I need you to design a 24 V DC gearmotor with a toothed-belt pulley on its shaft, for builders of belt feeds, small conveyors and automatic doors. We make small motors and gearboxes and expect to sell 10,000 of these a year. The tool room can take on nine new moulds and dies at most, and assembly is a short bench with hand presses, so pieces that can go in the wrong way round will go in the wrong way round.

It must give 2.6 N m at 112 rpm in both directions, all day in 40 °C air, from no more than 55 W, and 6 N m for a start or a jam. Air can range from -20 to 80 °C; 1.5 N m is enough at the top. The belt is HTD 3M, 15 mm wide, runs at 0.14 m/s and is guided by the customer's other pulley. It loads the shaft with 250 N across when running; allow 150 N along the shaft too. I want 10,000 hours from the shaft bearings. Dry, dusty rooms, IP50. With the power off, someone must be able to push the belt along by hand.

It bolts to a plate with a 25 mm hole, four M4 screws on a 36 mm circle and, for other customers, four M3 on 32 mm, turned 45 degrees. The belt's centre is 18 mm ahead of the plate's mounting face, with 35 mm of room ahead of it. Keep the whole thing within 210 mm long, 60 mm across and 1.5 kg, loose leads aside. The customer's H-bridge feeds two wires, limits current to 5 A and has the fuse and the stop circuit. A jam may last until somebody notices, and that mustn't burn the motor out. Finish with at least 100 mm of lead and a two-pole 5.08 mm plug.

The designer's answer:

**What the belt does to the shaft**

1. **A 25-tooth pulley without flanges.** 0.14 m/s on a 3 mm pitch at 112 rpm needs 0.14 / 0.003 / (112/60) = 25 teeth. The outside is 23.1 mm, so the pulley passes through the plate's 25 mm hole and can be fitted on our bench. Flanges would not pass, and the customer's other pulley guides the belt. The pulley is toothed over all its 25 mm, so either way round is right. With a plain 6 mm hub at the rear, one put on back to front would leave 3.8 mm of the belt off the teeth.

2. **Two load cases.** The pitch radius is 11.94 mm. At 2.6 N m the belt pulls 218 N; the rest of the 250 N is 16 N of slack-side tension, counted on both sides. At 6 N m the pull is 503 N and the shaft load 535 N.

3. **An 8 mm shaft in two 608 bearings.** The bearing centres are 16 mm apart and the belt runs 20 mm ahead of the front one. That bearing takes 535 × 36 / 16 = 1,204 N in a jam, against a static rating of about 1,370 N. A 6 mm shaft in 626 bearings, rated about 950 N, would overload them. Bending at the front bearing is 535 N × 20 mm / 50.3 mm³ = 213 MPa, against a yield of about 900 MPa for tempered 42CrMo4. Running, it is 99 MPa, doubled by the pressed-on ring, against a fatigue limit of about 450. The only circlip groove lies beyond the belt, where there is no bending.

4. **A key one size up.** A 3 × 3 × 20 key replaces the 2 mm one usual for this shaft, because the pulley is aluminium. Its flank in the hub is about 1.3 × 17 mm, so 6 N m (1,500 N at the shaft's surface) presses with 68 MPa. Retaining compound stops rocking at reversals.

**Getting 32:1 that can be pushed backwards**

5. **A brushed motor at 3,600 rpm.** The customer supplies two wires from an H-bridge. A brushless motor would need its own electronics in 80 °C air.

6. **Two planetary stages in one ring.** A single-start worm at 32:1 would be at or near self-locking, which rules out pushing the belt by hand. In a spur gearbox, even a 50 mm last wheel would put 6 / 0.025 = 240 N on one mesh. Three planets share the load at about 106 N each. One stage would need a sun of two teeth. A 63-tooth ring with suns of 9 and 21 gives 8 × 4 = 32, and one broach cuts the ring for both stages.

7. **Hardened steel planets.** The module is 0.5; the first planets are 5 mm wide, the second 8 mm. At the peak a first-stage mesh carries 34 N, about 50 MPa at the tooth root. That is too much for acetal in hot air. The first carrier has no bearing and floats with the second sun, so the planets share the load. The second planets' teeth are cut 0.065 mm thin instead of 0.025, because the belt tilts the output shaft and moves them toward the ring.

**A motor that fits the length**

8. **A 53 mm tube and a 32 mm rotor.** At an estimated 81% gear efficiency the motor must give 0.10 N m, and 0.23 N m at the peak. With 648 conductors and an estimated 0.5 mWb a pole, it gives 648 × 0.0005 / 2π = 0.052 N m per ampere. Less 0.3 A of free current, that is 0.10 N m at 2.3 A and 0.24 N m at 5 A. A 42 mm tube with the same magnets and wall leaves a 21 mm rotor. Its pack would grow from 30 to 70 mm and the unit to about 230 mm, over the limit.

9. **A steel tube with two ferrite magnets.** The 3 mm wall returns half the flux each way; over the magnets' 40 mm alone that is 0.25 mWb / 120 mm² = 2.1 T, which saturates mild steel. Its spread along the tube must be calculated, and the wall thickened if 0.5 mWb isn't reached. The magnets are 40 mm long over a 30 mm pack, with a 0.5 mm air gap.

10. **A protector heated by the motor's current.** One that felt only the air would react late to a jam at 5 A. This bimetal switch carries the current and resets itself. It could then start the belt under a hand clearing the jam, so it must give way to a self-holding one, open until the host cuts the power; whether one fits on the brush plate and holds at -20 °C has to be tested.

**One way together**

11. **Radial screws at the gearbox.** The wall over the ring's teeth is 4.8 mm; a 3.2 mm axial hole would leave 0.8 mm each side. Four M3 countersunk screws at each end do it instead; those at the flange carry 6 N m as 81 N each.

12. **Unlike seats.** The motor tube's ends are bored 47.5 and 48 mm, and a dowel at each end clocks its shield to the field. A notch marks the motor's end of the ring tube. The posts that locate the brush plate are 6 and 7 mm thick, each with its own slot; on two alike the plate could go half a turn round, which would reverse the motor.

13. **Bearings that cannot be clamped.** A 9 mm spacer parts the inner rings; the flange's shoulder between the outer rings is 8.9 mm.

**Making**

- Zinc end shields: die-cast with draft and ribs; spigot, shoulder and bearing seat turned in one chucking.
- Brush plate and end insulators, PA6-GF30: moulded from two moulds.
- Laminations, brush guides, thrust plate, stage washer: stamped. With the castings and mouldings this makes eight tools. Casting the flange and adapter too would make ten, so both are turned from aluminium.
- Motor tube (S235) and ring gear tube (C45): turned from tube.
- Planets and second sun, 16MnCr5: hobbed and case-hardened.
- Rotor and output shafts, 42CrMo4: turned, hobbed, hardened locally, ground.
- Carriers, C45: turned, reamed, broached.
- Bearing spacer, free-cutting steel: turned.
- Pulley: sawn from toothed aluminium bar, bored, keyway broached.
- Magnet and brush springs: wire former.
- Bought: bearings, magnets, commutator, brushes, wire, suppression parts, protector, pins, rivets, screws, key, washers, shim, circlip, slot liners, grommet, cable tie, labels, plug.

**Assembly and service**

1. Press the lamination pack on the shaft; add insulators, liners and commutator; wind; press on the bearings.
2. Glue the magnets into the tube, wedge in their springs, press in the dowels.
3. Build the brush gear into the rear shield. A cable tie behind the grommet takes the pull of the leads.
4. Insert the rotor through the empty brush guides, then the brushes and springs. Close with tube, front shield and tie screws; magnetise.
5. Press the planet pins, the second sun and the output shaft into their carriers. Warm the flange to 80 °C, insert the output shaft with its rear bearing and spacer, and press on the front bearing. Add ring tube and greased gears. The thrust plate's sprung tongues keep them in.
6. Screw the adapter to the motor, turn the pinion into mesh, fit the rear radial screws.
7. Fit shim, key, pulley, washer and circlip, then the plug.

To change brushes, remove gearbox, adapter, front shield and tube.

**Check against the brief**

- 2.6 N m from 55 W: 24 V × 2.3 A = 55 W, which leaves no margin; to be tested.
- 112 rpm: to be tested. With 0.45 mm winding wire, about 1.7 ohm hot, and 1 V lost at the brushes, it would be (24 - 3.9 - 1) / 0.0516 = 370 rad/s, or about 110 rpm: 1 to 2% short. The 0.475 mm wire has 1.7 × (0.45 / 0.475)² = 1.53 ohm: (24 - 3.5 - 1) / 0.0516 = 378 rad/s, or 113 rpm. The speed has to be measured in both directions: 378 rad/s is barely enough and rests on an estimated flux. The 54 wires in a slot, 0.52 mm thick with their enamel, take 11.5 of its 22 mm², or 52%; whether they can be wound in has to be tried.
- All day at 40 °C, 1.5 N m at 80 °C: about 25 W of loss leaves through the case and plate; to be tested.
- Starting at -20 °C: to be tested.
- 6 N m peak: to be tested. Uncurbed, a stall at -20 °C, where the winding has about 0.94 ohm, could reach (24 - 1) / 0.94 × 0.0516 × 32 × 0.81 = 33 N m and overload the gears, so the 5 A limit is essential.
- Belt load: met; the front bearing's jam margin is only 1.14. Whether the belt itself takes 503 N must be asked of its maker.
- 150 N along the shaft: met; each direction ends on a bearing against the flange's shoulder, and may reach a quarter of its static rating, 342 N.
- 10,000 h: met. At 250 N the front bearing carries 563 N; (3,450 / 563)³ million turns is about 34,000 h. With 150 N along the shaft the equivalent load, 0.56 × 563 + 1.5 × 150 = 540 N, is no higher.
- Pushing by hand: about 0.0155 × 32 / 0.81 = 0.6 N m, or 50 N at the belt; to be tested.
- Jam survival and IP50: to be tested.
- A hand clearing a jam: missed, as long as the protector resets itself. A self-holding one has to be found that fits in its place and stays open in air from -20 to 80 °C.
- Plate and belt: met; the belt, centred at 18 mm, takes 10.5 to 25.5 mm, and the pulley's teeth reach from 2.7 to 27.7 mm. The M4 threads leave 1 mm to the flange's rim, so overtightening is a risk; a safe torque has to be worked out and given to customers.
- Size: met; 189.8 mm with the grommet, 53.1 mm over the label, 31.3 mm ahead of the plate.
- Mass: met, 1.27 kg.
- Leads and plug: met, about 130 mm of lead and a two-pole 5.08 mm plug.
- Tools: met, eight.
- Short bench with hand presses: not shown; pressing forces and minutes per unit have to be worked out.
- Pieces that fit only one way: missed. The pulley is right either way and the brush plate fits only one way, but the capacitor and the protector can be soldered in each other's places, which shorts the leads through the protector and leaves the motor dead. The two leads can also be crossed at their pins or in the plug, which reverses the motor. The check at the end of the bench must therefore still catch a dead motor and a reversed one. A brush guide can be riveted on back to front, which shuts out the spring's arm. Before release the protector needs another pin pitch, the guide a tab that enters the plate one way only, and the leads a keyed place at each end.
- Bearing seats: unsolved; at 80 °C the aluminium bearing seats open by about 22 × 12e-6 × 60 = 0.016 mm and lose their grip. They need retaining compound or a steel flange.

The model that follows doesn't have the self-holding protector yet. Its release waits for that, for the trial of the winding and for the other open points above.

design.py (build123d, millimetres) builds the pieces and their assembly, and ends with product, the parts list, where each made piece names the folder of its shop programs. Its other words: bodies: what moves as one, the first standing still; joins: how the copies of a body hold; joints: a tree, each at 0 in the pose drawn; couples: gears, screws, belts and cables; springs: their two ends; cables: drawn only; order: each copy with the way it comes from, and how far; show: about six seconds of the product at work; stands: false if it is held, hung or bolted down; mounted: what a wall, door or bench holds; planet: wheels on a carrier; part_of: the larger machine; in_place: wound, tied or threaded where it sits; carries: the load of its use; yearly: how many are made in a year; spec: the ratings, loads, sizes and flows of such a product; drives: what moves each axis; tools: tool points with their payload; tolerances: datums, sizes and fits that matter, by piece. Part 1 of 2:

FILE: design.py
"""24 V brushed DC motor with a 32:1 planetary gearbox and a timing pulley."""
import math

from build123d import *


# Every piece has z along the drive, toward the pulley. Stations (Z_...) count from the mounting face.
ROLL = 17
MOTOR_TURN = 45  # brushes and magnets lie between the adapter screws
LEAD_IN = 0.3  # chamfer of bores, spigots and shaft ends
SPIGOT_PLAY = 0.02  # spigots h6 in seats H7
RUN_OUT = 0.03  # of the fits that centre the pinion in the ring gear
PRESS, SLIDE_PLAY = 0.02, 0.02
BEARING_GRIP = 0.004  # journals k5, the flange's seats K6
DRAFT = 1.5
CAST_FILLET = 0.5
PITCH = {3: 0.5, 4: 0.7}  # ISO metric coarse
DRILL_POINT = 140

# Housing
MOTOR_D = 53
TUBE_L = 88.5
TUBE_BORE = 47
FRONT_SEAT_D, REAR_SEAT_D, TUBE_SEAT_L = 47.5, 48, 4.5  # unlike, so that the tube fits one way only
DOWEL_D, DOWEL_L, DOWEL_IN, DOWEL_ANGLE = 2, 6, 2, 247  # ISO 2338; one at each end of the tube clocks its shield
DOWEL_SLOT_W, DOWEL_SLOT_L = 2.1, 3.3
DOWEL_TOP = MOTOR_D / 2 - 0.1
FRONT_RIM, REAR_RIM = 6, 4
ADAPTER_D, ADAPTER_L = 46, 6.5
GEARBOX_D = 42
RING_L = 41
FLANGE_L = 11.5
Z_RING = -FLANGE_L
Z_ADAPTER = Z_RING - RING_L
Z_MOTOR = Z_ADAPTER - ADAPTER_L
Z_TUBE = Z_MOTOR - FRONT_RIM - TUBE_L
Z_REAR = Z_TUBE - REAR_RIM

# Ball bearings: bore, outside, width, inner ring's land, outer ring's land. Inner rings are pressed on; the rotor's outer rings slide.
OUTPUT_BEARING = (8, 22, 7, 12.5, 19.2)  # 608 ZZ C3
ROTOR_BEARING = (6, 19, 6, 10.2, 16.4)  # 626 ZZ C3
TAIL_BEARING = (5, 16, 5, 8.5, 13.8)  # 625 ZZ C3, no wider than the commutator, so that the brushes pass over it
SHIELD_SUNK, BALL_SHARE = 0.3, 0.28
SHAFT_D, OUTPUT_SEAT_D, OUTPUT_BEARING_W = OUTPUT_BEARING[0], OUTPUT_BEARING[1] - BEARING_GRIP, OUTPUT_BEARING[2]  # seats K6, against radial play at the pulley
JOURNAL_D, ROTOR_SEAT_D, ROTOR_BEARING_W = ROTOR_BEARING[0] + BEARING_GRIP, ROTOR_BEARING[1] + SLIDE_PLAY / 2, ROTOR_BEARING[2]  # seat G6; the wave washer holds it against the lip
TAIL_JOURNAL_D, TAIL_SEAT_D, TAIL_BEARING_W = TAIL_BEARING[0] + BEARING_GRIP, TAIL_BEARING[1] + SLIDE_PLAY, TAIL_BEARING[2]  # seat G7; it floats

# Output flange
BOSS_D, BOSS_H = 25, 2  # centring boss, h8
MOUNT_HOLES = ((4, 36, 0, 8), (3, 32, 45, 6))  # thread, bolt circle, first angle, depth
MOUNT_CHAMFER = 0.2
TAP_RUN_OUT = 2  # pitches drilled past a blind thread
SPACER_D, SPACER_L = 12, 9
END_PLAY = 0.1  # the shoulder between the outer rings is this much shorter than the spacer, so that the balls are never clamped
SHOULDER_BORE, SHOULDER_L = 19.5, SPACER_L - END_PLAY
FLANGE_SPIGOT_L = 10.5
Z_FRONT_BEARING = 1.5 - OUTPUT_BEARING_W
Z_REAR_BEARING = Z_FRONT_BEARING - SPACER_L - OUTPUT_BEARING_W

# Ring gear tube and its radial screws, ISO 7046 M3 x 6
RING_SEAT_D, FLANGE_SEAT_L, ADAPTER_SEAT_L = 37, 11, 7.4
RADIAL_ANGLES = (45, 135, 225, 315)
RADIAL_IN = 3.8  # from each end of the tube
RADIAL_M, RADIAL_L, RADIAL_HOLE = 3, 6, 3.2
RADIAL_HEAD_D, RADIAL_LAND, RADIAL_SINK = 5.5, 0.15, 6.2
RADIAL_TOP = GEARBOX_D / 2 - (RADIAL_SINK - RADIAL_HEAD_D) / 2 + RADIAL_LAND
RADIAL_TAP = 4.5
RING_NOTCH_ANGLE, RING_NOTCH_W, RING_NOTCH_L = 120, 3, 2.5

# Gears: 8:1 and 4:1 in one ring
MODULE, PRESSURE_ANGLE, SHIFT = 0.5, 20, 0.3  # suns are shifted out, planets and ring in
SUN1_TEETH, PLANET1_TEETH, SUN2_TEETH, PLANET2_TEETH, RING_TEETH = 9, 27, 21, 21, 63
BACKLASH = 0.025  # off each wheel's tooth
PLANET2_BACKLASH = 0.065  # the belt tilts the output shaft in its bearings and moves these planets toward the ring, so their teeth are thinner
ROOT_ROUND = 0.1
TOOTH_CHAMFER = 0.2
RING_TIP_D = 30.5  # shortened to clear the planets' roots
RING_ROOT_D = MODULE * (RING_TEETH + 2.5 - 2 * SHIFT)
PLANET_ANGLES = (0, 120, 240)
ORBIT1 = MODULE * (SUN1_TEETH + PLANET1_TEETH) / 2
ORBIT2 = MODULE * (SUN2_TEETH + PLANET2_TEETH) / 2
RATIO1, RATIO2 = 1 + RING_TEETH / SUN1_TEETH, 1 + RING_TEETH / SUN2_TEETH
PLANET1_W, PLANET1_BORE = 5, 3.04
PLANET2_W, PLANET2_BORE = 8, 4.04
PIN1_D, PIN1_L, PIN2_D, PIN2_L = 3, 8, 4, 12  # ISO 8734
CARRIER1_D, CARRIER1_T, CARRIER2_D, CARRIER2_T = 25, 3.5, 29.5, 5
SPLINE_D, SPLINE_PILOT = 11, 9.55  # the second sun's teeth with their tips ground off
SIDE_PLAY = 0.1
STRIP = 0.46  # stage washer, thrust plate and brush guides
WASHER_D, WASHER_BORE = 29.5, 12.2
THRUST_D, THRUST_BORE = 36.6, 7
TONGUE_W, TONGUE_SLOT, TONGUE_ARC, TONGUE_NOSE_R, TONGUE_BITE = 1.2, 0.7, 42, 1, 0.25
HEAD_COLLAR = 1
Z_CARRIER2 = Z_REAR_BEARING - HEAD_COLLAR - CARRIER2_T
Z_PLANET2 = Z_CARRIER2 - SIDE_PLAY - PLANET2_W
Z_THRUST = Z_ADAPTER + ADAPTER_SEAT_L - STRIP
Z_PLANET1 = Z_THRUST + STRIP + 2 * SIDE_PLAY
Z_CARRIER1 = Z_PLANET1 + PLANET1_W + SIDE_PLAY
SUN2_L = Z_CARRIER2 - 2 * SIDE_PLAY - Z_CARRIER1

# Output shaft, DIN 471 circlip, DIN 6885 key
SHAFT_END = 31.3
SHIM_D, SHIM_T = 14, 1.2  # DIN 988, picked at assembly so that the circlip just goes in
CLIP_T, CLIP_LUG, CLIP_B, CLIP_HOLE, CLIP_WIDE, CLIP_GAP = 0.8, 3.2, 1.5, 1.2, 2.4, 1.8
GROOVE_D, GROOVE_W = 7.6, 0.9
KEY_W, KEY_L, KEYSEAT_DEPTH, KEYWAY_DEPTH = 3, 20, 1.8, 1.4  # the standard's size for 8 to 10; the aluminium hub wants its taller flank
END_WASHER, END_WASHER_EDGE = (8.4, 16, 1.6), 0.6  # ISO 7090

# Pulley, HTD 3M
BELT_PITCH, PULLEY_TEETH, PITCH_LINE = 3, 25, 0.38
PULLEY_D = BELT_PITCH * PULLEY_TEETH / math.pi - 2 * PITCH_LINE
BELT_GROOVE_R, BELT_GROOVE_DEPTH, BELT_TIP_R = 0.95, 1.25, 0.28
PULLEY_L, PULLEY_CHAMFER = 25, 0.3
Z_SHIM = Z_FRONT_BEARING + OUTPUT_BEARING_W
Z_PULLEY = Z_SHIM + SHIM_T
Z_BELT = 18  # the customer's other pulley keeps it there
Z_KEY = Z_PULLEY + PULLEY_L - 1 - KEY_L / 2  # well forward, where the shaft bends least
Z_END_CLIP = Z_PULLEY + PULLEY_L + END_WASHER[2]

# Adapter, held to the motor by ISO 4762 M4 x 10
ADAPTER_SPIGOT_L, ADAPTER_CHAMFER = 6.8, 0.5  # the spigot is 2.2 in when the pinion meets the planets
ADAPTER_CIRCLE, ADAPTER_M, ADAPTER_SCREW_L = 36, 4, 10
ADAPTER_HOLE, ADAPTER_COUNTERBORE, ADAPTER_FLOOR = 4.5, 8, 2.2
PILOT_D, PILOT_H = 25, 2  # on the motor's face

# End shields
SHIELD_SPIGOT_L = 4
SHIELD_BORE, HUB_D = 43.4, 23.5
FRONT_EDGE, FRONT_WEB, FRONT_LIP_D, FRONT_LIP = 0.8, 2.5, 14, 1
RIB_W, ADAPTER_BOSS_D, TIE_PAD_D, POCKET_CORNER = 1.8, 7, 8.6, 0.8
TIE_R, TIE_M, TIE_L, TIE_HOLE, TIE_SINK_D, TIE_SINK = 19, 3, 90, 3.2, 6, 3
TIE_GUIDE_L, TIE_FUNNEL_D, TIE_POINT = 9, 5.2, (1.2, 1.6)  # a long guide, a funnel and a pilot point lead each tie screw into its post
RIM_NOTCH_W, RIM_NOTCH_DEPTH = 3.2, 2.5
REAR_EDGE, REAR_WALL, REAR_SHOULDER, REAR_RELIEF_D, REAR_HUB_D, REAR_HUB_H = 1.2, 2, 3, 12, 20, 9.5
POST_D, POST_FOOT_D, TIE_POST_H, PLATE_POST_H, POST_THREAD_L, POST_CORE_D = 6, 7, 16.5, 13.5, 8, 3.6
THICK_POST_D = 7  # one tie screw's post, so that the brush plate fits one way only
PLATE_SCREW_R, PLATE_SCREW_ANGLES, PLATE_SCREW_L, PLATE_SCREW_HOLE = 18.5, (120, 300), 8, 3.4
GROMMET_R, GROMMET_ANGLE = 16.7, 30
GROMMET_HOLE, GROMMET_PANEL, GROMMET_WAIST, GROMMET_D, GROMMET_FLANGE = 6, 1.5, 6.4, 9, 1.5
STRAP_W, STRAP_T, STRAP_HEAD = 1.8, 0.8, (2.6, 2.4, 3)  # the cable tie round the leads
WAVE_D, WAVE_BORE, WAVE_T, WAVE_H = 15.6, 12.8, 0.2, 0.9  # as fitted; 1.9 high when free

# Rotor
ROTOR_D, SLOTS, LAMINATIONS, LAMINATION_T = 32, 12, 60, 0.5
ROTOR_SHAFT_D, PACK_LEAD_D, COLLAR_D, COLLAR_L = 8, 7.9, 9, 20
YOKE_R, INTERLOCK_ANGLES, INTERLOCK_D, INTERLOCK_H = 6.1, (60, 120, 240, 300), 1.5, 0.25  # half-sheared pegs lock each sheet to the next
CLOCK_HOLE, CLOCK_PEG_D, CLOCK_PEG_L = 1.6, 1.5, 2  # two holes through the pack clock the insulators
LUG_W, LUG_L, LUG_PLAY = 2, 1.5, 0.1  # two lugs on the rear insulator clock the commutator
TOOTH_W, TOOTH_TIP, SLOT_ROOT_D, SLOT_MOUTH, SLOT_CORNER = 2.2, 1, 15, 2, 0.75
STACK_L = LAMINATIONS * LAMINATION_T
LINER_T, LINER_PLAY = 0.2, 0.05
INSULATOR_D, INSULATOR_T, INSULATOR_L, INSULATOR_SEAT, SLEEVE_D, SLEEVE_BORE = 31.6, 1, 11.5, 3, 11.4, 9.4
COIL_HEAD_D, COIL_HEAD_H, TAIL_D = 29.2, 9, 0.8
COMMUTATOR_D, COMMUTATOR_BORE, COMMUTATOR_L, COMMUTATOR_HUB_D, BAR_GAP = 16, 7, 15, 13, 0.5
COMMUTATOR_OFF = INSULATOR_L + 0.5  # behind the pack; it stops on its own shoulder, clear of the sleeve
HOOK_W, HOOK_H, HOOK_L = 1.4, 1.6, 2.5
PINION_W, NECK_D, NECK_L, NOSE_D = PLANET1_W + 0.5, 3.5, 8, 5.8
Z_ROTOR = Z_REAR + REAR_SHOULDER + WAVE_H
Z_ROTOR_BEARING = Z_MOTOR - FRONT_LIP - ROTOR_BEARING_W
Z_STACK = Z_ROTOR_BEARING - COLLAR_L - STACK_L
Z_COMMUTATOR = Z_STACK - COMMUTATOR_OFF - COMMUTATOR_L
ROTOR_SHAFT_L = Z_CARRIER1 - 0.5 - Z_ROTOR

# Field
AIR_GAP, GLUE_GAP, MAGNET_L, MAGNET_GAP = 0.5, 0.03, 40, 14
CLIP_WIRE, CLIP_Y, CLIP_LEG, CLIP_BITE, CLIP_FREE = 1, 22, 26, 0.15, 14  # the magnet springs stand 14 degrees wider when free
CLIP_HALF = (MAGNET_GAP - CLIP_WIRE) / 2 + CLIP_BITE
Z_MAGNET = Z_STACK + (STACK_L - MAGNET_L) / 2
Z_CLIP = Z_MAGNET + 4

# Brush gear
PLATE_D, PLATE_BORE, PLATE_T, POST_PLAY = 46, 18.4, 2, 0.2
CUP_BORE, CUP_D, CUP_H = 6.2, 8.2, 3  # round each screw head, against tracking through brush dust
BRUSH_W, BRUSH_H, BRUSH_L, BRUSH_PLAY = 5, 8, 10, 0.2
GUIDE_FROM, GUIDE_L, GUIDE_FOOT, GUIDE_BEND_R = 10.3, 9, 9.3, 0.5
GUIDE_SLOT_W, GUIDE_SLOT_L, GUIDE_MOUTH_W, GUIDE_MOUTH_L = 1.2, 6, 2.6, 1.2
RIVET_D, RIVET_HOLE, RIVET_Y, RIVET_HEAD_D, RIVET_HEAD_H = 2, 2.1, 6.2, 3.5, 1.2
SPRING_AT, SPRING_POST_D, SPRING_POST_H = (15, 12.3), 3.8, 5.5
SPRING_WIRE, SPRING_R, SPRING_PITCH, SPRING_WIND = 0.5, 2.5, 0.6, 1835
SPRING_TAIL, SPRING_ARM, SPRING_HOOK_R, SPRING_HOOK, SPRING_TIP = 5.7, 10.8, 1.5, 80, 1
SPRING_FREE = 100  # degrees of preload: 1.05 N on a new brush, 0.85 on a worn one
SPRING_RISE = SPRING_PITCH * SPRING_WIND / 360
PEG_D, PEG_H, PEG_Y = 2, 2.5, 17
CHOKE_AT, CHOKE_ROD_D, CHOKE_L, CHOKE_COIL_D, CHOKE_COIL_L, CHOKE_WIRE = (7.2, 14.3), 3, 13, 4.4, 7.5, 0.7
TERMINAL_AT, TERMINAL_D, TERMINAL_BELOW, TERMINAL_ABOVE = (2.5, 12.4), 1.3, 3, 5
CAPACITOR, PROTECTOR, LEG_D = (6, 2.6, 4.5), (7, 3.5, 8), 0.5
Z_PLATE = Z_REAR + PLATE_POST_H
Z_GUIDE = Z_PLATE + PLATE_T
Z_LEAD = Z_PLATE - 1.3

# Leads, plug and labels
LEAD_D, LEAD_SQUEEZED, LEAD_PITCH, LEAD_BEND_R, PIGTAIL_D, LINK_D = 2, 1.8, 2.2, 6, 1.2, 1.4
PLUG_PITCH, PLUG_W, PLUG_BODY_L, PLUG_L = 5.08, 7.2, 16.3, 24.5
PLUG_NOSE_W, PLUG_NOSE_T, CONTACT_D, CONTACT_L = 5.6, 4.3, 2.6, 19
PLUG_PLACE = Pos(-59.3, 105, 5.8) * Rot(0, 0, -3) * Rot(0, 11.5, 0)
LABEL_T = 0.08
MOTOR_LABEL = (52, 26, -119, 9)  # along, round, station, angle
GEARBOX_LABEL = (14, 30, -26, 19)

UP = (Align.CENTER, Align.CENTER, Align.MIN)
DOWN = (Align.CENTER, Align.CENTER, Align.MAX)


def polar(r, angle):
    return r * math.cos(math.radians(angle)), r * math.sin(math.radians(angle))


def tan(angle):
    return math.tan(math.radians(angle))


def section(*corners):
    """Half section in the XZ plane through (diameter, z), (diameter, z, chamfer) or (diameter, z, -radius)."""
    with BuildSketch(Plane.XZ, mode=Mode.PRIVATE) as half:
        with BuildLine():
            Polyline([(c[0] / 2, c[1]) for c in corners], close=True)
        make_face()
        for d, z, edge in (c for c in corners if len(c) == 3):
            corner = half.vertices().sort_by_distance((d / 2, z, 0))[0]
            chamfer(corner, edge) if edge > 0 else fillet(corner, -edge)
    return half.sketch


def tapped_hole(m, depth, mouth=0):
    """A blind thread from z = 0 downward, with the chamfer of its mouth and the tap drill's run-out and point."""
    core, drilled = m - PITCH[m], depth + TAP_RUN_OUT * PITCH[m]
    with BuildPart(mode=Mode.PRIVATE) as hole:
        revolve(section((0, 1), (m, 1), (m, -depth), (core, -depth), (core, -drilled), (0, -drilled - core / 2 / tan(DRILL_POINT / 2))), Axis.Z)
        if mouth:
            Cone(m / 2 - mouth, m / 2 + mouth, 2 * mouth, align=DOWN)
    return hole.part


def radial(r, z):
    """The four places of the radial screws, each with its z pointing outward."""
    return [Rot(0, 0, a) * Pos(r, 0, z) * Rot(0, 90, 0) for a in RADIAL_ANGLES]


def dowels(r):
    """The front and the rear dowel's place in the motor tube, each with its z pointing outward."""
    return [Rot(0, 0, DOWEL_ANGLE) * Pos(r, 0, z) * Rot(0, 90, 0) for z in (TUBE_L - DOWEL_IN, DOWEL_IN)]


def dowel_slot(end, way):
    """The cast slot in a shield's spigot, which ends at that station and points that way along z."""
    with BuildPart(mode=Mode.PRIVATE) as slot:
        with BuildSketch(Plane(Rot(0, 0, DOWEL_ANGLE) * Pos(0, 0, end) * Rot(90 - 90 * way, 0, 0)).offset(-DOWEL_SLOT_L)), Locations((SHIELD_BORE / 2 - 1, 0)):
            Rectangle(DOWEL_L, DOWEL_SLOT_W, align=(Align.MIN, Align.CENTER))
        extrude(amount=DOWEL_SLOT_L + 1, taper=-DRAFT)
    return slot.part


def tip_d(teeth, shift):
    return MODULE * (teeth + 2 + 2 * shift)


def root_d(teeth, shift):
    return MODULE * (teeth - 2.5 + 2 * shift)


def flank(teeth, shift, thinned, inner, outer, steps=4):
    """(radius, half angle) along an involute flank; it is radial inside the base circle."""
    alpha = math.radians(PRESSURE_ANGLE)
    base = MODULE * teeth / 2 * math.cos(alpha)
    at_base = (math.pi / 2 + 2 * shift * math.tan(alpha) - thinned / MODULE) / teeth + math.tan(alpha) - alpha
    first, last = (math.sqrt(max((r / base) ** 2 - 1, 0)) for r in (inner, outer))
    rolls = [first + (last - first) * math.sqrt(k / steps) for k in range(steps + 1)]
    points = [(base * math.hypot(1, t), math.degrees(at_base - t + math.atan(t))) for t in rolls]
    return points if inner >= base else [(inner, math.degrees(at_base)), *points]


def toothed(teeth, shift, thinned, root, tip, rounded=ROOT_ROUND):
    """Outline of a spur gear with a tooth on +x."""
    side, step = flank(teeth, shift, thinned, root / 2 + rounded, tip / 2), 360 / teeth
    radial_foot = side[0][1] == side[1][1]
    with BuildSketch(mode=Mode.PRIVATE) as outline:
        with BuildLine():
            for k in range(teeth):
                left, right = ([polar(r, k * step + way * a) for r, a in side] for way in (-1, 1))
                for points in (left, right):
                    if radial_foot:
                        Line(points[:2])
                    Spline(points[radial_foot:])
                ThreePointArc(left[-1], polar(tip / 2, k * step), right[-1])
                ThreePointArc(right[0], polar(root / 2, (k + 0.5) * step), polar(side[0][0], (k + 1) * step - side[0][1]))
        make_face()
    return outline.sketch


def tooth_gaps(teeth, shift, thinned=BACKLASH):
    """What the hob takes out of a blank."""
    outline = toothed(teeth, shift, thinned, root_d(teeth, shift), tip_d(teeth, shift) + 0.04)
    with BuildSketch(mode=Mode.PRIVATE) as gaps:
        Circle(tip_d(teeth, shift) / 2 + 1)
        add(outline, mode=Mode.SUBTRACT)
    return gaps.sketch


def rotor_slots(inset=0, mouths=True):
    """The twelve slots between parallel-sided teeth, made smaller all round by inset."""
    with BuildSketch(mode=Mode.PRIVATE) as slots:
        Circle(ROTOR_D / 2 - TOOTH_TIP - inset)
        Circle(SLOT_ROOT_D / 2 + inset, mode=Mode.SUBTRACT)
        with PolarLocations(ROTOR_D / 4, SLOTS):
            Rectangle(ROTOR_D / 2, TOOTH_W + 2 * inset, mode=Mode.SUBTRACT)
        fillet(slots.vertices(), SLOT_CORNER - inset)
        if mouths:
            with PolarLocations(ROTOR_D / 2 - TOOTH_TIP, SLOTS, 180 / SLOTS):
                Rectangle(4 * TOOTH_TIP, SLOT_MOUTH)
    return slots.sketch


# ---- Gearbox ----

def make_output_flange():
    rear, spigot = -FLANGE_L - FLANGE_SPIGOT_L, RING_SEAT_D - SPIGOT_PLAY
    shoulder = Z_FRONT_BEARING - SHOULDER_L
    with BuildPart() as flange:
        revolve(section((OUTPUT_SEAT_D, BOSS_H, LEAD_IN), (BOSS_D, BOSS_H, LEAD_IN), (BOSS_D, 0), (GEARBOX_D, 0, LEAD_IN), (GEARBOX_D, -FLANGE_L, LEAD_IN),
                        (spigot, -FLANGE_L), (spigot, rear, LEAD_IN), (OUTPUT_SEAT_D, rear, LEAD_IN), (OUTPUT_SEAT_D, shoulder), (SHOULDER_BORE, shoulder),
                        (SHOULDER_BORE, Z_FRONT_BEARING), (OUTPUT_SEAT_D, Z_FRONT_BEARING)), Axis.Z)
        for m, circle, first, depth in MOUNT_HOLES:
            hole = tapped_hole(m, depth, MOUNT_CHAMFER)
            with PolarLocations(circle / 2, 4, first):
                add(hole, mode=Mode.SUBTRACT)
        hole = tapped_hole(RADIAL_M, RADIAL_TAP)
        with Locations(radial(RING_SEAT_D / 2, Z_RING - RADIAL_IN)):
            add(hole, mode=Mode.SUBTRACT)
    return flange.part


def ring_gear_bore():
    return toothed(RING_TEETH, -SHIFT, -BACKLASH, RING_TIP_D, RING_ROOT_D, 0)


def make_ring_gear_tube():
    teeth = ring_gear_bore()
    with BuildPart() as tube:
        revolve(section((RING_SEAT_D, 0, LEAD_IN), (GEARBOX_D, 0, LEAD_IN), (GEARBOX_D, RING_L, LEAD_IN), (RING_SEAT_D, RING_L, LEAD_IN),
                        (RING_SEAT_D, RING_L - FLANGE_SEAT_L), (RING_TIP_D - 1, RING_L - FLANGE_SEAT_L), (RING_TIP_D - 1, ADAPTER_SEAT_L), (RING_SEAT_D, ADAPTER_SEAT_L)), Axis.Z)
        extrude(teeth, RING_L, dir=(0, 0, 1), mode=Mode.SUBTRACT)  # ring gear of both stages
        with Locations(radial(GEARBOX_D / 2, RADIAL_IN) + radial(GEARBOX_D / 2, RING_L - RADIAL_IN)):
            CounterSinkHole(RADIAL_HOLE / 2, RADIAL_SINK / 2, GEARBOX_D - RING_SEAT_D, 90)
        with PolarLocations(GEARBOX_D / 2, 1, RING_NOTCH_ANGLE):
            Box(2 * (GEARBOX_D - RING_SEAT_D), RING_NOTCH_W, RING_NOTCH_L, align=UP, mode=Mode.SUBTRACT)  # marks the motor's end
    return tube.part


def make_adapter():
    top, spigot = ADAPTER_L + ADAPTER_SPIGOT_L, RING_SEAT_D - SPIGOT_PLAY
    with BuildPart() as adapter:
        revolve(section((PILOT_D, 0, LEAD_IN), (ADAPTER_D, 0, LEAD_IN), (ADAPTER_D, ADAPTER_L, ADAPTER_CHAMFER), (spigot, ADAPTER_L),
                        (spigot, top, LEAD_IN), (PILOT_D, top, LEAD_IN)), Axis.Z)
        with Locations((0, 0, top)), PolarLocations(ADAPTER_CIRCLE / 2, 4):
            CounterBoreHole(ADAPTER_HOLE / 2, ADAPTER_COUNTERBORE / 2, top - ADAPTER_FLOOR, top)
        with Locations(radial(RING_SEAT_D / 2, ADAPTER_L + RADIAL_IN)):
            Hole(RADIAL_M / 2, (RING_SEAT_D - PILOT_D) / 2 + 1)
    return adapter.part


def make_output_shaft():
    """Its splined head takes the carrier and bears on the rear bearing; its only groove lies beyond the belt. The origin is at the head's end."""
    head, journal, slide = CARRIER2_T + HEAD_COLLAR, SHAFT_D + BEARING_GRIP, SHAFT_D - SLIDE_PLAY
    front, groove, end = (z - Z_CARRIER2 for z in (Z_SHIM, Z_END_CLIP, SHAFT_END))
    gaps = tooth_gaps(SUN2_TEETH, SHIFT)
    with BuildPart() as shaft:
        revolve(section((0, 0), (SPLINE_D + PRESS, 0, LEAD_IN), (SPLINE_D + PRESS, CARRIER2_T), (tip_d(SUN2_TEETH, SHIFT), CARRIER2_T),
                        (tip_d(SUN2_TEETH, SHIFT), head), (journal, head), (journal, front), (slide, front + LEAD_IN),
                        (slide, groove), (GROOVE_D, groove), (GROOVE_D, groove + GROOVE_W), (slide, groove + GROOVE_W), (slide, end, LEAD_IN), (0, end)), Axis.Z)
        extrude(gaps, head, dir=(0, 0, 1), mode=Mode.SUBTRACT)
        with BuildSketch(Plane.YZ.offset(SHAFT_D / 2 - KEYSEAT_DEPTH)), Locations((0, Z_KEY - Z_CARRIER2)):
            SlotOverall(KEY_L, KEY_W, rotation=90)
        extrude(amount=KEY_W, mode=Mode.SUBTRACT)
    return shaft.part


def spline_bore():
    """Tight on the flanks and on the tips."""
    return toothed(SUN2_TEETH, SHIFT, BACKLASH + PRESS, SPLINE_PILOT, SPLINE_D, ROOT_ROUND)


def carrier(d, thickness, orbit, pin):
    spline = spline_bore()
    with BuildPart() as disc:
        revolve(section((SPLINE_PILOT - 1, 0), (d, 0, LEAD_IN), (d, thickness, LEAD_IN), (SPLINE_PILOT - 1, thickness)), Axis.Z)
        extrude(spline, thickness, dir=(0, 0, 1), mode=Mode.SUBTRACT)
        with PolarLocations(orbit, len(PLANET_ANGLES)):
            Cylinder((pin - PRESS) / 2, thickness, align=UP, mode=Mode.SUBTRACT)
            Cone(pin / 2 + LEAD_IN, pin / 2 - LEAD_IN, 2 * LEAD_IN, align=UP, mode=Mode.SUBTRACT)
    return disc.part


def make_first_carrier():
    return carrier(CARRIER1_D, CARRIER1_T, ORBIT1, PIN1_D)


def make_output_carrier():
    return carrier(CARRIER2_D, CARRIER2_T, ORBIT2, PIN2_D)


def make_second_sun():
    tip, gaps = tip_d(SUN2_TEETH, SHIFT), tooth_gaps(SUN2_TEETH, SHIFT)
    with BuildPart() as sun:
        revolve(section((0, 0), (SPLINE_D + PRESS, 0, LEAD_IN), (SPLINE_D + PRESS, CARRIER1_T), (tip, CARRIER1_T), (tip, SUN2_L, TOOTH_CHAMFER), (0, SUN2_L)), Axis.Z)
        extrude(gaps, SUN2_L, dir=(0, 0, 1), mode=Mode.SUBTRACT)
    return sun.part


def planet(teeth, bore, width, thinned=BACKLASH):
    tip, gaps = tip_d(teeth, -SHIFT), tooth_gaps(teeth, -SHIFT, thinned)
    with BuildPart() as wheel:
        revolve(section((bore, 0, LEAD_IN), (tip, 0, TOOTH_CHAMFER), (tip, width, TOOTH_CHAMFER), (bore, width, LEAD_IN)), Axis.Z)
        extrude(gaps, width, dir=(0, 0, 1), mode=Mode.SUBTRACT)
    return wheel.part


def make_first_planet():
    return planet(PLANET1_TEETH, PLANET1_BORE, PLANET1_W)


def make_second_planet():
    return planet(PLANET2_TEETH, PLANET2_BORE, PLANET2_W, PLANET2_BACKLASH)


def plain_ring(bore, d, length):
    with BuildPart() as ring:
        with BuildSketch():
            Circle(d / 2)
            Circle(bore / 2, mode=Mode.SUBTRACT)
        extrude(amount=length)
    return ring.part


def make_stage_washer():
    return plain_ring(WASHER_BORE, WASHER_D, STRIP)


def make_thrust_plate():
    """Three sprung tongues, outside the planets' path, grip in the ring gear tube and keep the gears in while the motor is off it."""
    slot = THRUST_D / 2 - TONGUE_W - TONGUE_SLOT / 2
    with BuildPart() as plate:
        with BuildSketch():
            Circle(THRUST_D / 2)
            with PolarLocations(RING_SEAT_D / 2 + TONGUE_BITE - TONGUE_NOSE_R, 3, TONGUE_ARC - 5):
                Circle(TONGUE_NOSE_R)
            with PolarLocations(0, 3):
                SlotArc(Edge.make_circle(slot, start_angle=0, end_angle=TONGUE_ARC), TONGUE_SLOT, mode=Mode.SUBTRACT)
            with PolarLocations(slot, 3, TONGUE_ARC):
                Rectangle(3 * TONGUE_W, TONGUE_SLOT, align=(Align.MIN, Align.CENTER), mode=Mode.SUBTRACT)
            Circle(THRUST_BORE / 2, mode=Mode.SUBTRACT)
        extrude(amount=STRIP)
    return plate.part


def make_bearing_spacer():
    bore = SHAFT_D + SIDE_PLAY
    with BuildPart() as spacer:
        revolve(section((bore, 0, LEAD_IN), (SPACER_D, 0, LEAD_IN), (SPACER_D, SPACER_L, LEAD_IN), (bore, SPACER_L, LEAD_IN)), Axis.Z)
    return spacer.part


def pulley_outline():
    """Round-bottomed grooves for an HTD 3M belt, one of them on +x."""
    with BuildSketch(mode=Mode.PRIVATE) as outline:
        Circle(PULLEY_D / 2)
        with PolarLocations(PULLEY_D / 2 - BELT_GROOVE_DEPTH + BELT_GROOVE_R, PULLEY_TEETH):
            Circle(BELT_GROOVE_R, mode=Mode.SUBTRACT)
        fillet(outline.vertices().filter_by(lambda v: math.hypot(v.X, v.Y) > PULLEY_D / 2 - 0.01), BELT_TIP_R)
    return outline.sketch


def make_timing_pulley():
    """Alike at both ends, so that it can go on either way round."""
    over, outline = PULLEY_D + 2 * PULLEY_CHAMFER, pulley_outline()
    with BuildPart() as pulley:
        extrude(outline, PULLEY_L, dir=(0, 0, 1))
        revolve(section((SHAFT_D, 0, LEAD_IN), (over, 0, 2 * PULLEY_CHAMFER),
                        (over, PULLEY_L, 2 * PULLEY_CHAMFER), (SHAFT_D, PULLEY_L, LEAD_IN)), Axis.Z, mode=Mode.INTERSECT)
        Box(SHAFT_D / 2 + KEYWAY_DEPTH, KEY_W, PULLEY_L, align=(Align.MIN, Align.CENTER, Align.MIN), mode=Mode.SUBTRACT)  # keyway
    return pulley.part


# ---- Motor ----

def make_motor_tube():
    with BuildPart() as tube:
        revolve(section((REAR_SEAT_D, 0, LEAD_IN), (MOTOR_D, 0, LEAD_IN), (MOTOR_D, TUBE_L, LEAD_IN), (FRONT_SEAT_D, TUBE_L, LEAD_IN),
                        (FRONT_SEAT_D, TUBE_L - TUBE_SEAT_L), (TUBE_BORE, TUBE_L - TUBE_SEAT_L - 1), (TUBE_BORE, TUBE_SEAT_L + 1), (REAR_SEAT_D, TUBE_SEAT_L)), Axis.Z)
        with Locations(dowels(MOTOR_D / 2)):
            Hole((DOWEL_D - PRESS) / 2, DOWEL_L)
    return tube.part


def make_front_shield():
    """Its origin is on the motor's mounting face. Ribs tie the hub to the bosses; two posts guide the tie screws up to the magnets."""
    rear, spigot, pilot = -FRONT_RIM - SHIELD_SPIGOT_L, FRONT_SEAT_D - SPIGOT_PLAY, PILOT_D - SPIGOT_PLAY
    with BuildPart() as shield:
        revolve(section((FRONT_LIP_D + 2 * (PILOT_H + FRONT_LIP) * tan(2 * DRAFT), PILOT_H), (pilot, PILOT_H, LEAD_IN), (pilot, 0),
                        (MOTOR_D - 2 * FRONT_RIM * tan(DRAFT), 0, FRONT_EDGE), (MOTOR_D, -FRONT_RIM), (spigot, -FRONT_RIM), (spigot, rear, LEAD_IN),
                        (ROTOR_SEAT_D, rear, LEAD_IN), (ROTOR_SEAT_D, -FRONT_LIP), (FRONT_LIP_D, -FRONT_LIP)), Axis.Z)
        with BuildSketch(Plane.XY.offset(rear)) as pockets:
            Circle(SHIELD_BORE / 2)
            Circle(HUB_D / 2, mode=Mode.SUBTRACT)
            with PolarLocations(SHIELD_BORE / 2, 8):
                Rectangle(SHIELD_BORE, RIB_W, mode=Mode.SUBTRACT)
            for r, count, first, d in ((ADAPTER_CIRCLE / 2, 4, MOTOR_TURN, ADAPTER_BOSS_D), (TIE_R, 2, 90, TIE_PAD_D)):
                with PolarLocations(r + d / 2, count, first):
                    SlotCenterToCenter(d, d, mode=Mode.SUBTRACT)
            fillet(pockets.vertices(), POCKET_CORNER)
        extrude(amount=-rear - FRONT_WEB, dir=(0, 0, 1), mode=Mode.SUBTRACT)
        draft(shield.faces(Select.LAST).filter_by(lambda f: abs(f.normal_at().Z) < 0.5), Plane.XY.offset(rear), -DRAFT)
        fillet(shield.edges().filter_by_position(Axis.Z, -FRONT_WEB - 0.01, -FRONT_WEB + 0.01), CAST_FILLET)
        with BuildSketch(Plane.XY.offset(-TIE_SINK)), PolarLocations(TIE_R, 2, 90):
            Circle(TIE_SINK_D / 2)
        extrude(amount=TIE_SINK, taper=-2 * DRAFT, mode=Mode.SUBTRACT)
        with BuildSketch(Plane.XY.offset(-RIM_NOTCH_DEPTH)), Locations((0, TIE_R)):
            Rectangle(RIM_NOTCH_W, MOTOR_D / 4, align=(Align.CENTER, Align.MIN))
        extrude(amount=RIM_NOTCH_DEPTH, taper=-2 * DRAFT, mode=Mode.SUBTRACT)  # the notch that sets the finished motor in the magnetiser
        add(dowel_slot(rear, -1), mode=Mode.SUBTRACT)
        with Locations((0, 0, rear)), PolarLocations(TIE_R, 2, 90):
            Cone(POST_D / 2, POST_D / 2 + TIE_GUIDE_L * tan(DRAFT), TIE_GUIDE_L, align=DOWN)
        with PolarLocations(TIE_R, 2, 90):
            Hole(TIE_HOLE / 2)
        with PolarLocations(ADAPTER_CIRCLE / 2, 4, MOTOR_TURN):
            Hole(ADAPTER_M / 2)
    return shield.part


def rear_posts():
    """(x, y, height, diameter) of the posts for the tie screws and for the brush plate."""
    ties = [(0, TIE_R, TIE_POST_H, POST_D), (0, -TIE_R, TIE_POST_H, THICK_POST_D)]
    return ties + [(*polar(PLATE_SCREW_R, a), PLATE_POST_H, POST_D) for a in PLATE_SCREW_ANGLES]


def make_rear_shield():
    """Its origin is on the motor's rear face."""
    top, spigot, lean = REAR_RIM + SHIELD_SPIGOT_L, REAR_SEAT_D - SPIGOT_PLAY, 2 * tan(DRAFT)
    posts = [(Rot(0, 0, math.degrees(math.atan2(y, x))) * Pos(math.hypot(x, y), 0), height, d) for x, y, height, d in rear_posts()]
    with BuildPart() as shield:
        revolve(section((0, 0), (MOTOR_D - lean * REAR_RIM, 0, -REAR_EDGE), (MOTOR_D, REAR_RIM), (spigot, REAR_RIM), (spigot, top, LEAD_IN),
                        (REAR_HUB_D + lean * (REAR_HUB_H - top), top), (REAR_HUB_D, REAR_HUB_H), (TAIL_SEAT_D, REAR_HUB_H, LEAD_IN),
                        (TAIL_SEAT_D, REAR_SHOULDER), (REAR_RELIEF_D, REAR_SHOULDER), (REAR_RELIEF_D - 1, REAR_WALL), (0, REAR_WALL)), Axis.Z)
        with BuildSketch(Plane.XY.offset(REAR_WALL)) as pockets:
            Circle(SHIELD_BORE / 2)
            Circle(REAR_HUB_D / 2 + LEAD_IN, mode=Mode.SUBTRACT)
            for place, height, d in posts:
                with Locations(place * Pos(POST_FOOT_D / 2, 0)):
                    Rectangle(SHIELD_BORE, RIB_W, mode=Mode.SUBTRACT)
                    SlotCenterToCenter(POST_FOOT_D, POST_FOOT_D + d - POST_D, mode=Mode.SUBTRACT)
            fillet(pockets.vertices(), POCKET_CORNER)
        extrude(amount=top - REAR_WALL, dir=(0, 0, 1), mode=Mode.SUBTRACT)
        draft(shield.faces(Select.LAST).filter_by(lambda f: abs(f.normal_at().Z) < 0.5), Plane.XY.offset(REAR_WALL), DRAFT)
        fillet(shield.edges().filter_by_position(Axis.Z, REAR_WALL - 0.01, REAR_WALL + 0.01), CAST_FILLET)
        for place, height, d in posts:
            cored = height - POST_THREAD_L
            with Locations(place * Pos(0, 0, top)):
                Cone((d + lean * (height - top)) / 2, d / 2, height - top, align=UP)
            with Locations(place):
                Cone((POST_CORE_D + lean * cored) / 2, POST_CORE_D / 2, cored, align=UP, mode=Mode.SUBTRACT)
                Cylinder(TIE_M / 2, height, align=UP, mode=Mode.SUBTRACT)
        with Locations((0, 0, TIE_POST_H)), PolarLocations(TIE_R, 2, 90):
            CounterSinkHole(TIE_M / 2, TIE_FUNNEL_D / 2, POST_THREAD_L, 90)
        add(dowel_slot(top, 1), mode=Mode.SUBTRACT)
        with Locations(polar(GROMMET_R, GROMMET_ANGLE)):
            Cone(GROMMET_D / 2 + 1, GROMMET_D / 2 + 0.5, REAR_WALL - GROMMET_PANEL, align=UP, mode=Mode.SUBTRACT)
            Cone(GROMMET_HOLE / 2, GROMMET_HOLE / 2 + REAR_WALL * tan(2 * DRAFT), REAR_WALL, align=UP, mode=Mode.SUBTRACT)
    return shield.part


def make_magnet():
    with BuildPart() as magnet:
        with BuildSketch():
            Circle(TUBE_BORE / 2 - GLUE_GAP)
            Circle(ROTOR_D / 2 + AIR_GAP, mode=Mode.SUBTRACT)
            with Locations((MAGNET_GAP / 2, 0)):
                Rectangle(TUBE_BORE, TUBE_BORE, align=(Align.MIN, Align.CENTER), mode=Mode.INTERSECT)
        extrude(amount=MAGNET_L)
    return magnet.part


def make_magnet_spring():
    """A hairpin that spreads the magnets; it lies against the tube, 1 clear of the tie screw."""
    with BuildPart() as spring:
        with BuildLine(Plane.XZ):
            Line((-CLIP_HALF, 0), (-CLIP_HALF, CLIP_LEG))
            ThreePointArc((-CLIP_HALF, CLIP_LEG), (0, CLIP_LEG + CLIP_HALF), (CLIP_HALF, CLIP_LEG))
            Line((CLIP_HALF, CLIP_LEG), (CLIP_HALF, 0))
        with BuildSketch(), Locations((-CLIP_HALF, 0)):
            Circle(CLIP_WIRE / 2)
        sweep()
    return spring.part


def make_rotor_shaft():
    """The first sun is cut on its nose; the neck behind it lets the hob run out. Pack and commutator each have a knurled seat and a steel shoulder."""
    seat, small_seat, collar, tip = ROTOR_SHAFT_D + PRESS, COMMUTATOR_BORE + PRESS, COLLAR_D + PRESS, tip_d(SUN1_TEETH, SHIFT)
    pack, step = Z_STACK - Z_ROTOR, Z_COMMUTATOR + COMMUTATOR_L - Z_ROTOR
    shoulder, pinion = Z_ROTOR_BEARING - Z_ROTOR, ROTOR_SHAFT_L - PINION_W
    nose, neck = shoulder + ROTOR_BEARING_W + 0.5, pinion - NECK_L
    gaps = tooth_gaps(SUN1_TEETH, SHIFT)
    with BuildPart() as shaft:
        revolve(section((0, 0), (TAIL_JOURNAL_D, 0, LEAD_IN), (TAIL_JOURNAL_D, TAIL_BEARING_W), (small_seat, TAIL_BEARING_W, LEAD_IN), (small_seat, step),
                        (PACK_LEAD_D, step), (PACK_LEAD_D, pack - 1), (seat, pack), (seat, pack + STACK_L),
                        (collar, pack + STACK_L), (collar, shoulder, LEAD_IN), (JOURNAL_D, shoulder), (JOURNAL_D, nose), (NOSE_D, nose + 0.5),
                        (NOSE_D, neck - 2), (NECK_D, neck), (NECK_D, pinion), (tip, pinion), (tip, ROTOR_SHAFT_L, LEAD_IN), (0, ROTOR_SHAFT_L)), Axis.Z)
        extrude(Pos(0, 0, pinion) * gaps, PINION_W, dir=(0, 0, 1), mode=Mode.SUBTRACT)
    return shaft.part


def make_lamination():
    """The die presses each sheet's pits onto the pegs of the one before, and gives out packs of sixty."""
    slots = rotor_slots()
    with BuildPart() as lamination:
        with BuildSketch():
            Circle(ROTOR_D / 2)
            Circle(ROTOR_SHAFT_D / 2, mode=Mode.SUBTRACT)
            add(slots, mode=Mode.SUBTRACT)
            with PolarLocations(YOKE_R, 2):
                Circle(CLOCK_HOLE / 2, mode=Mode.SUBTRACT)
        extrude(amount=LAMINATION_T)
        with Locations([polar(YOKE_R, a) for a in INTERLOCK_ANGLES]):
            Cylinder(INTERLOCK_D / 2, LAMINATION_T + INTERLOCK_H, align=UP)
            Cylinder((INTERLOCK_D - PRESS) / 2, INTERLOCK_H, align=UP, mode=Mode.SUBTRACT)
    return lamination.part


def make_slot_liner():
    outside, inside = rotor_slots(LINER_PLAY, False), rotor_slots(LINER_PLAY + LINER_T)
    with BuildPart() as liner:
        with BuildSketch():
            add(outside.faces().sort_by_distance((*polar(ROTOR_D, 180 / SLOTS), 0))[0])
            add(inside, mode=Mode.SUBTRACT)
        extrude(amount=STACK_L, dir=(0, 0, 1))
    return liner.part


def make_end_insulator():
    """Its star covers the teeth and the liners' ends; its sleeve keeps the coils off the shaft. Its pegs enter the pack and its lugs the commutator."""
    slots, foot = rotor_slots(LINER_PLAY + LINER_T), SLEEVE_D + 2 * (INSULATOR_L - INSULATOR_T) * tan(1)
    with BuildPart() as insulator:
        revolve(section((COLLAR_D, 0, LEAD_IN), (INSULATOR_D, 0), (INSULATOR_D, INSULATOR_T), (foot, INSULATOR_T, -CAST_FILLET),
                        (SLEEVE_D, INSULATOR_L), (SLEEVE_BORE + 2 * (INSULATOR_L - INSULATOR_SEAT) * tan(0.6), INSULATOR_L),
                        (SLEEVE_BORE, INSULATOR_SEAT + LEAD_IN), (COLLAR_D, INSULATOR_SEAT)), Axis.Z)
        extrude(slots, INSULATOR_T, dir=(0, 0, 1), mode=Mode.SUBTRACT)
        with BuildSketch(Plane.XY.offset(INSULATOR_L)):
            add(Pos(0, 0, -INSULATOR_L) * insulator.faces().sort_by(Axis.Z)[-1])
            Rectangle(2 * SLEEVE_D, LUG_W, mode=Mode.INTERSECT)
        extrude(amount=LUG_L, dir=(0, 0, 1))
        with PolarLocations(YOKE_R, 2):
            Cylinder(CLOCK_PEG_D / 2, CLOCK_PEG_L, align=DOWN)
        chamfer(insulator.edges().group_by(Axis.Z)[0], LEAD_IN)
        with Locations([polar(YOKE_R, a) for a in INTERLOCK_ANGLES]):
            Cylinder(INTERLOCK_D / 2 + LUG_PLAY, INTERLOCK_H + LUG_PLAY, align=UP, mode=Mode.SUBTRACT)  # room for the last sheet's pegs
    return insulator.part


def make_winding():
    """Twelve lap coils: their sides fill the slots, their heads lie over the insulators, their tails run to the hooks."""
    sides, inner = rotor_slots(LINER_PLAY + LINER_T + 0.02, False), SLEEVE_D + 1.4
    with BuildPart() as winding:
        extrude(Pos(0, 0, -INSULATOR_T - 1) * sides, STACK_L + 2 * INSULATOR_T + 2, dir=(0, 0, 1))
        for foot, way in ((STACK_L + INSULATOR_T, 1), (-INSULATOR_T, -1)):
            crown = foot + way * COIL_HEAD_H
            revolve(section((inner, foot), (COIL_HEAD_D + 0.6, foot), (COIL_HEAD_D + 0.6, crown, -5.5), (inner, crown, -2)), Axis.Z)
        with Locations((0, 0, -COMMUTATOR_OFF - HOOK_L)), PolarLocations((COMMUTATOR_D + HOOK_H) / 2, SLOTS):
            Cylinder(TAIL_D / 2, COMMUTATOR_OFF - COIL_HEAD_H + HOOK_L, align=UP)
    return winding.part


def make_commutator_hub():
    with BuildPart() as hub:
        revolve(section((COMMUTATOR_BORE, 0), (COMMUTATOR_HUB_D, 0), (COMMUTATOR_HUB_D, COMMUTATOR_L), (COMMUTATOR_BORE, COMMUTATOR_L, LUG_PLAY)), Axis.Z)
        with Locations((0, 0, COMMUTATOR_L)), PolarLocations((SLEEVE_D + SLEEVE_BORE) / 4, 2):
            Box(LUG_W - LEAD_IN, LUG_W + LUG_PLAY, LUG_L, align=DOWN, mode=Mode.SUBTRACT)  # notches in line with two bars
    return hub.part


def make_commutator_bar():
    with BuildPart() as bar:
        with BuildSketch():
            Circle(COMMUTATOR_D / 2)
            Circle(COMMUTATOR_HUB_D / 2, mode=Mode.SUBTRACT)
            with Locations((BAR_GAP / 2 / math.sin(math.pi / SLOTS), 0)):
                Polygon((0, 0), polar(COMMUTATOR_D, -180 / SLOTS), polar(COMMUTATOR_D, 180 / SLOTS), align=None, mode=Mode.INTERSECT)
        extrude(amount=COMMUTATOR_L)
        with Locations((COMMUTATOR_D / 2 + HOOK_H, 0, COMMUTATOR_L)):
            Box(HOOK_H + 0.5, HOOK_W, HOOK_L, align=(Align.MAX, Align.CENTER, Align.MAX))  # hook, fused over the coil's tail
        with Locations(((COMMUTATOR_D + HOOK_H) / 2, 0)):
            Hole(TAIL_D / 2)
    return bar.part

def make_brush_plate():
    peg, screws = (SPRING_AT[0] - SPRING_R - SPRING_WIRE / 2 - PEG_D / 2, PEG_Y), [polar(PLATE_SCREW_R, a) for a in PLATE_SCREW_ANGLES]
    with BuildPart() as plate:
        with BuildSketch():
            Circle(PLATE_D / 2)
            Circle(PLATE_BORE / 2, mode=Mode.SUBTRACT)
            for a, d in ((90, POST_D), (270, THICK_POST_D)):
                with PolarLocations(TIE_R + POST_D / 2, 1, a):
                    SlotCenterToCenter(POST_D, d + 2 * POST_PLAY, mode=Mode.SUBTRACT)  # the tie screws' posts locate it, one way only
            with PolarLocations(DOWEL_TOP - DOWEL_L / 2, 2, DOWEL_ANGLE):
                SlotCenterToCenter(DOWEL_L - 1, DOWEL_D + 1, mode=Mode.SUBTRACT)  # the tube's rear dowel passes here
            with Locations(screws):
                Circle(PLATE_SCREW_HOLE / 2, mode=Mode.SUBTRACT)
            with PolarLocations(GUIDE_FROM + GUIDE_L / 2, 2), GridLocations(0, 2 * RIVET_Y, 1, 2):
                Circle(RIVET_HOLE / 2, mode=Mode.SUBTRACT)
            with Locations(CHOKE_AT, -Vector(CHOKE_AT)):
                Circle((CHOKE_ROD_D + SIDE_PLAY) / 2, mode=Mode.SUBTRACT)
            with GridLocations(2 * TERMINAL_AT[0], 2 * TERMINAL_AT[1], 2, 2):
                Circle((TERMINAL_D - PRESS / 2) / 2, mode=Mode.SUBTRACT)
        extrude(amount=PLATE_T)
        with Locations((0, 0, PLATE_T)), Locations(screws):
            Cone(CUP_D / 2, CUP_D / 2 - CUP_H * tan(1), CUP_H, align=UP)
            Cone(CUP_BORE / 2, CUP_BORE / 2 + CUP_H * tan(1), CUP_H, align=UP, mode=Mode.SUBTRACT)
        for (x, y), d, height in ((SPRING_AT, SPRING_POST_D, SPRING_POST_H), (peg, PEG_D, PEG_H)):
            with Locations((x, y, PLATE_T), (-x, -y, PLATE_T)):
                Cone(d / 2, d / 2 - height * tan(DRAFT), height, align=UP)
        x, y = SPRING_AT
        with Locations((x, y, PLATE_T + SPRING_POST_H), (-x, -y, PLATE_T + SPRING_POST_H)):
            Cone(0.7, 0.7 + SPRING_POST_H * tan(0.5), SPRING_POST_H, align=DOWN, mode=Mode.SUBTRACT)  # cored against sink
    return plate.part


def guide_slot():
    """About the middle of its mouth."""
    with BuildSketch(mode=Mode.PRIVATE) as slot:
        SlotOverall(2 * GUIDE_SLOT_L, GUIDE_SLOT_W)
        Rectangle(2 * GUIDE_SLOT_L, GUIDE_MOUTH_W, align=(Align.MIN, Align.CENTER), mode=Mode.SUBTRACT)
        Polygon((-GUIDE_MOUTH_L, GUIDE_SLOT_W / 2), (-GUIDE_MOUTH_L, -GUIDE_SLOT_W / 2), (0, -GUIDE_MOUTH_W / 2), (1, -GUIDE_MOUTH_W / 2),
                (1, GUIDE_MOUTH_W / 2), (0, GUIDE_MOUTH_W / 2), align=None)
    return slot.sketch


def make_brush_guide():
    """A hat of brass strip; the plate is its fourth wall. The slot lets the spring follow the brush, and its flared mouth leads the arm in."""
    side, top, slot = (BRUSH_W + BRUSH_PLAY) / 2, BRUSH_H + BRUSH_PLAY, guide_slot()
    inner, outer = GUIDE_BEND_R, GUIDE_BEND_R + STRIP
    with BuildPart() as guide:
        with BuildSketch(Plane.YZ) as hat:
            Polygon((0, top), (side, top), (side, 0), (GUIDE_FOOT, 0), (GUIDE_FOOT, STRIP), (side + STRIP, STRIP), (side + STRIP, top + STRIP), (0, top + STRIP), align=None)
            for y, z, r in ((side, top, inner), (side, 0, outer), (side + STRIP, STRIP, inner), (side + STRIP, top + STRIP, outer)):
                fillet(hat.vertices().sort_by_distance((y, z, 0))[0], r)
            mirror(about=Plane.YZ)
        extrude(amount=GUIDE_L, dir=(1, 0, 0))
        with Locations((GUIDE_L / 2, RIVET_Y), (GUIDE_L / 2, -RIVET_Y)):
            Hole(RIVET_HOLE / 2)
        with BuildSketch(Plane.XZ), Locations((GUIDE_L, SPRING_WIRE / 2 + SPRING_RISE)):
            add(slot)
        extrude(amount=GUIDE_FOOT, dir=(0, 1, 0), mode=Mode.SUBTRACT)
    return guide.part


def make_carbon_brush():
    """Bedded in to the commutator, whose axis is its origin."""
    with BuildPart() as brush:
        Box(COMMUTATOR_D / 2 + BRUSH_L, BRUSH_W, BRUSH_H, align=(Align.MIN, Align.CENTER, Align.MIN))
        chamfer(brush.edges().filter_by(Axis.X), GUIDE_BEND_R)
        Cylinder(COMMUTATOR_D / 2, BRUSH_H, align=UP, mode=Mode.SUBTRACT)
    return brush.part


def make_brush_spring():
    """A torsion spring that winds tighter under load: tail, coils, arm and hook. Its origin is under the coils' axis."""
    low, high, leave = SPRING_WIRE / 2, SPRING_WIRE / 2 + SPRING_RISE, 180 + SPRING_WIND
    with BuildPart() as spring:
        with BuildLine():
            Line((-SPRING_R, SPRING_TAIL, low), (-SPRING_R, 0, low))
            add(Rot(0, 0, 180) * Edge.make_helix(SPRING_PITCH, SPRING_RISE, SPRING_R, center=(0, 0, low)))
            way = Vector(polar(1, leave + 90))
            arm = Line((*polar(SPRING_R, leave), high), Vector(*polar(SPRING_R, leave), high) + way * SPRING_ARM)
            hook = JernArc(arm @ 1, way, SPRING_HOOK_R, -SPRING_HOOK)
            Line(hook @ 1, hook @ 1 + (hook % 1) * SPRING_TIP)
        with BuildSketch(Plane((-SPRING_R, SPRING_TAIL, low), z_dir=(0, -1, 0))):
            Circle(SPRING_WIRE / 2)
        sweep(is_frenet=True)
    return spring.part


# ---- Bought parts ----

def bearing_inner_ring(bore, d, width, inner, outer):
    with BuildPart() as ring:
        revolve(section((bore, 0, -SHIELD_SUNK), (inner, 0), (inner, width), (bore, width, -SHIELD_SUNK)), Axis.Z)
        with Locations((0, 0, width / 2)):
            Torus((bore + d) / 4, BALL_SHARE * (d - bore) / 2 + 0.01, mode=Mode.SUBTRACT)  # raceway
    return ring.part


def bearing_outer_ring(bore, d, width, inner, outer):
    """With its balls and both shields, which are rolled into it."""
    gap = inner + 0.2
    with BuildPart() as ring:
        revolve(section((gap, SHIELD_SUNK), (outer, SHIELD_SUNK), (outer, 0), (d, 0, -SHIELD_SUNK), (d, width, -SHIELD_SUNK),
                        (outer, width), (outer, width - SHIELD_SUNK), (gap, width - SHIELD_SUNK)), Axis.Z)
        with Locations((0, 0, SHIELD_SUNK), (0, 0, width - SHIELD_SUNK)):
            Torus(outer / 2 - 1, SHIELD_SUNK, mode=Mode.SUBTRACT)
        with Locations((0, 0, width / 2)):
            Torus((bore + d) / 4, BALL_SHARE * (d - bore) / 2)
    return ring.part


def cross_recess(d, depth):
    with BuildPart(mode=Mode.PRIVATE) as recess:
        with BuildSketch():
            Rectangle(d, d / 4)
            Rectangle(d / 4, d)
        extrude(amount=-depth)
        Cone(d / 6, d / 2, depth, align=DOWN, mode=Mode.INTERSECT)
    return recess.part


def make_radial_screw():
    neck, recess = -RADIAL_LAND - (RADIAL_HEAD_D - RADIAL_M) / 2, cross_recess(3.2, 1.8)
    with BuildPart() as screw:
        revolve(section((0, 0), (RADIAL_HEAD_D, 0), (RADIAL_HEAD_D, -RADIAL_LAND), (RADIAL_M, neck), (RADIAL_M, -RADIAL_L, LEAD_IN), (0, -RADIAL_L)), Axis.Z)
        add(recess, mode=Mode.SUBTRACT)
    return screw.part


def pan_screw(length, point=(TIE_M - 2 * LEAD_IN, LEAD_IN), head_d=5.6, head_h=2.4):
    """ISO 7045 M3; point: the diameter and length of its tip's cone."""
    recess = cross_recess(3, 1.6)
    with BuildPart() as screw:
        revolve(section((0, head_h), (head_d, head_h, -1.3), (head_d, 0), (TIE_M, 0), (TIE_M, point[1] - length), (point[0], -length), (0, -length)), Axis.Z)
        with Locations((0, 0, head_h)):
            add(recess, mode=Mode.SUBTRACT)
    return screw.part


def make_adapter_screw(head_d=7, key=3):
    with BuildPart() as screw:
        revolve(section((0, ADAPTER_M), (head_d, ADAPTER_M, 0.4), (head_d, 0), (ADAPTER_M, 0), (ADAPTER_M, -ADAPTER_SCREW_L, 0.45), (0, -ADAPTER_SCREW_L)), Axis.Z)
        with BuildSketch(Plane.XY.offset(ADAPTER_M)):
            RegularPolygon(key / 2, 6, major_radius=False)
        extrude(amount=-2.2, mode=Mode.SUBTRACT)
    return screw.part


def pin(d, length, edge=LEAD_IN):
    with BuildPart() as body:
        revolve(section((0, 0), (d, 0, -edge), (d, length, edge), (0, length)), Axis.Z)
    return body.part


def make_terminal_pin(collar_d=2.4, collar_t=0.6):
    """Its origin is under the collar, which seats on the brush plate."""
    with BuildPart() as terminal:
        revolve(section((0, -PLATE_T - TERMINAL_BELOW), (TERMINAL_D, -PLATE_T - TERMINAL_BELOW, LEAD_IN), (TERMINAL_D, 0), (collar_d, 0), (collar_d, collar_t),
                        (TERMINAL_D, collar_t), (TERMINAL_D, TERMINAL_ABOVE, LEAD_IN), (0, TERMINAL_ABOVE)), Axis.Z)
    return terminal.part


def make_rivet():
    grip = PLATE_T + STRIP
    with BuildPart() as rivet:
        revolve(section((0, RIVET_HEAD_H), (RIVET_HEAD_D, RIVET_HEAD_H, -1.1), (RIVET_HEAD_D, 0), (RIVET_D, 0), (RIVET_D, -grip),
                        (RIVET_HEAD_D, -grip), (RIVET_HEAD_D, -grip - RIVET_HEAD_H, -1.1), (0, -grip - RIVET_HEAD_H)), Axis.Z)
    return rivet.part


def make_circlip():
    inner, across = GROOVE_D / 2, (CLIP_GAP + CLIP_WIDE) / 2
    with BuildPart() as ring:
        with BuildSketch() as flat:
            with Locations((0, 0.2 * CLIP_B)):
                Circle(inner + 0.8 * CLIP_B)  # off centre: the ring thins toward its lugs
            with Locations((-across, -0.6 * inner), (across, -0.6 * inner)):
                Rectangle(CLIP_WIDE, inner + CLIP_LUG, align=(Align.CENTER, Align.MAX))
            Circle(inner + CLIP_LUG, mode=Mode.INTERSECT)
            Circle(inner, mode=Mode.SUBTRACT)
            Rectangle(CLIP_GAP, inner + 2 * CLIP_LUG, align=(Align.CENTER, Align.MAX), mode=Mode.SUBTRACT)
            fillet(flat.vertices(), 0.15 * CLIP_B)
            down = math.sqrt((inner + CLIP_LUG - CLIP_HOLE) ** 2 - across**2)
            with Locations((-across, -down), (across, -down)):
                Circle(CLIP_HOLE / 2, mode=Mode.SUBTRACT)
        extrude(amount=CLIP_T)
    return ring.part


def make_pulley_washer(bore, d, thickness):
    with BuildPart() as washer:
        revolve(section((bore, 0), (d, 0), (d, thickness, -END_WASHER_EDGE), (bore, thickness)), Axis.Z)
    return washer.part
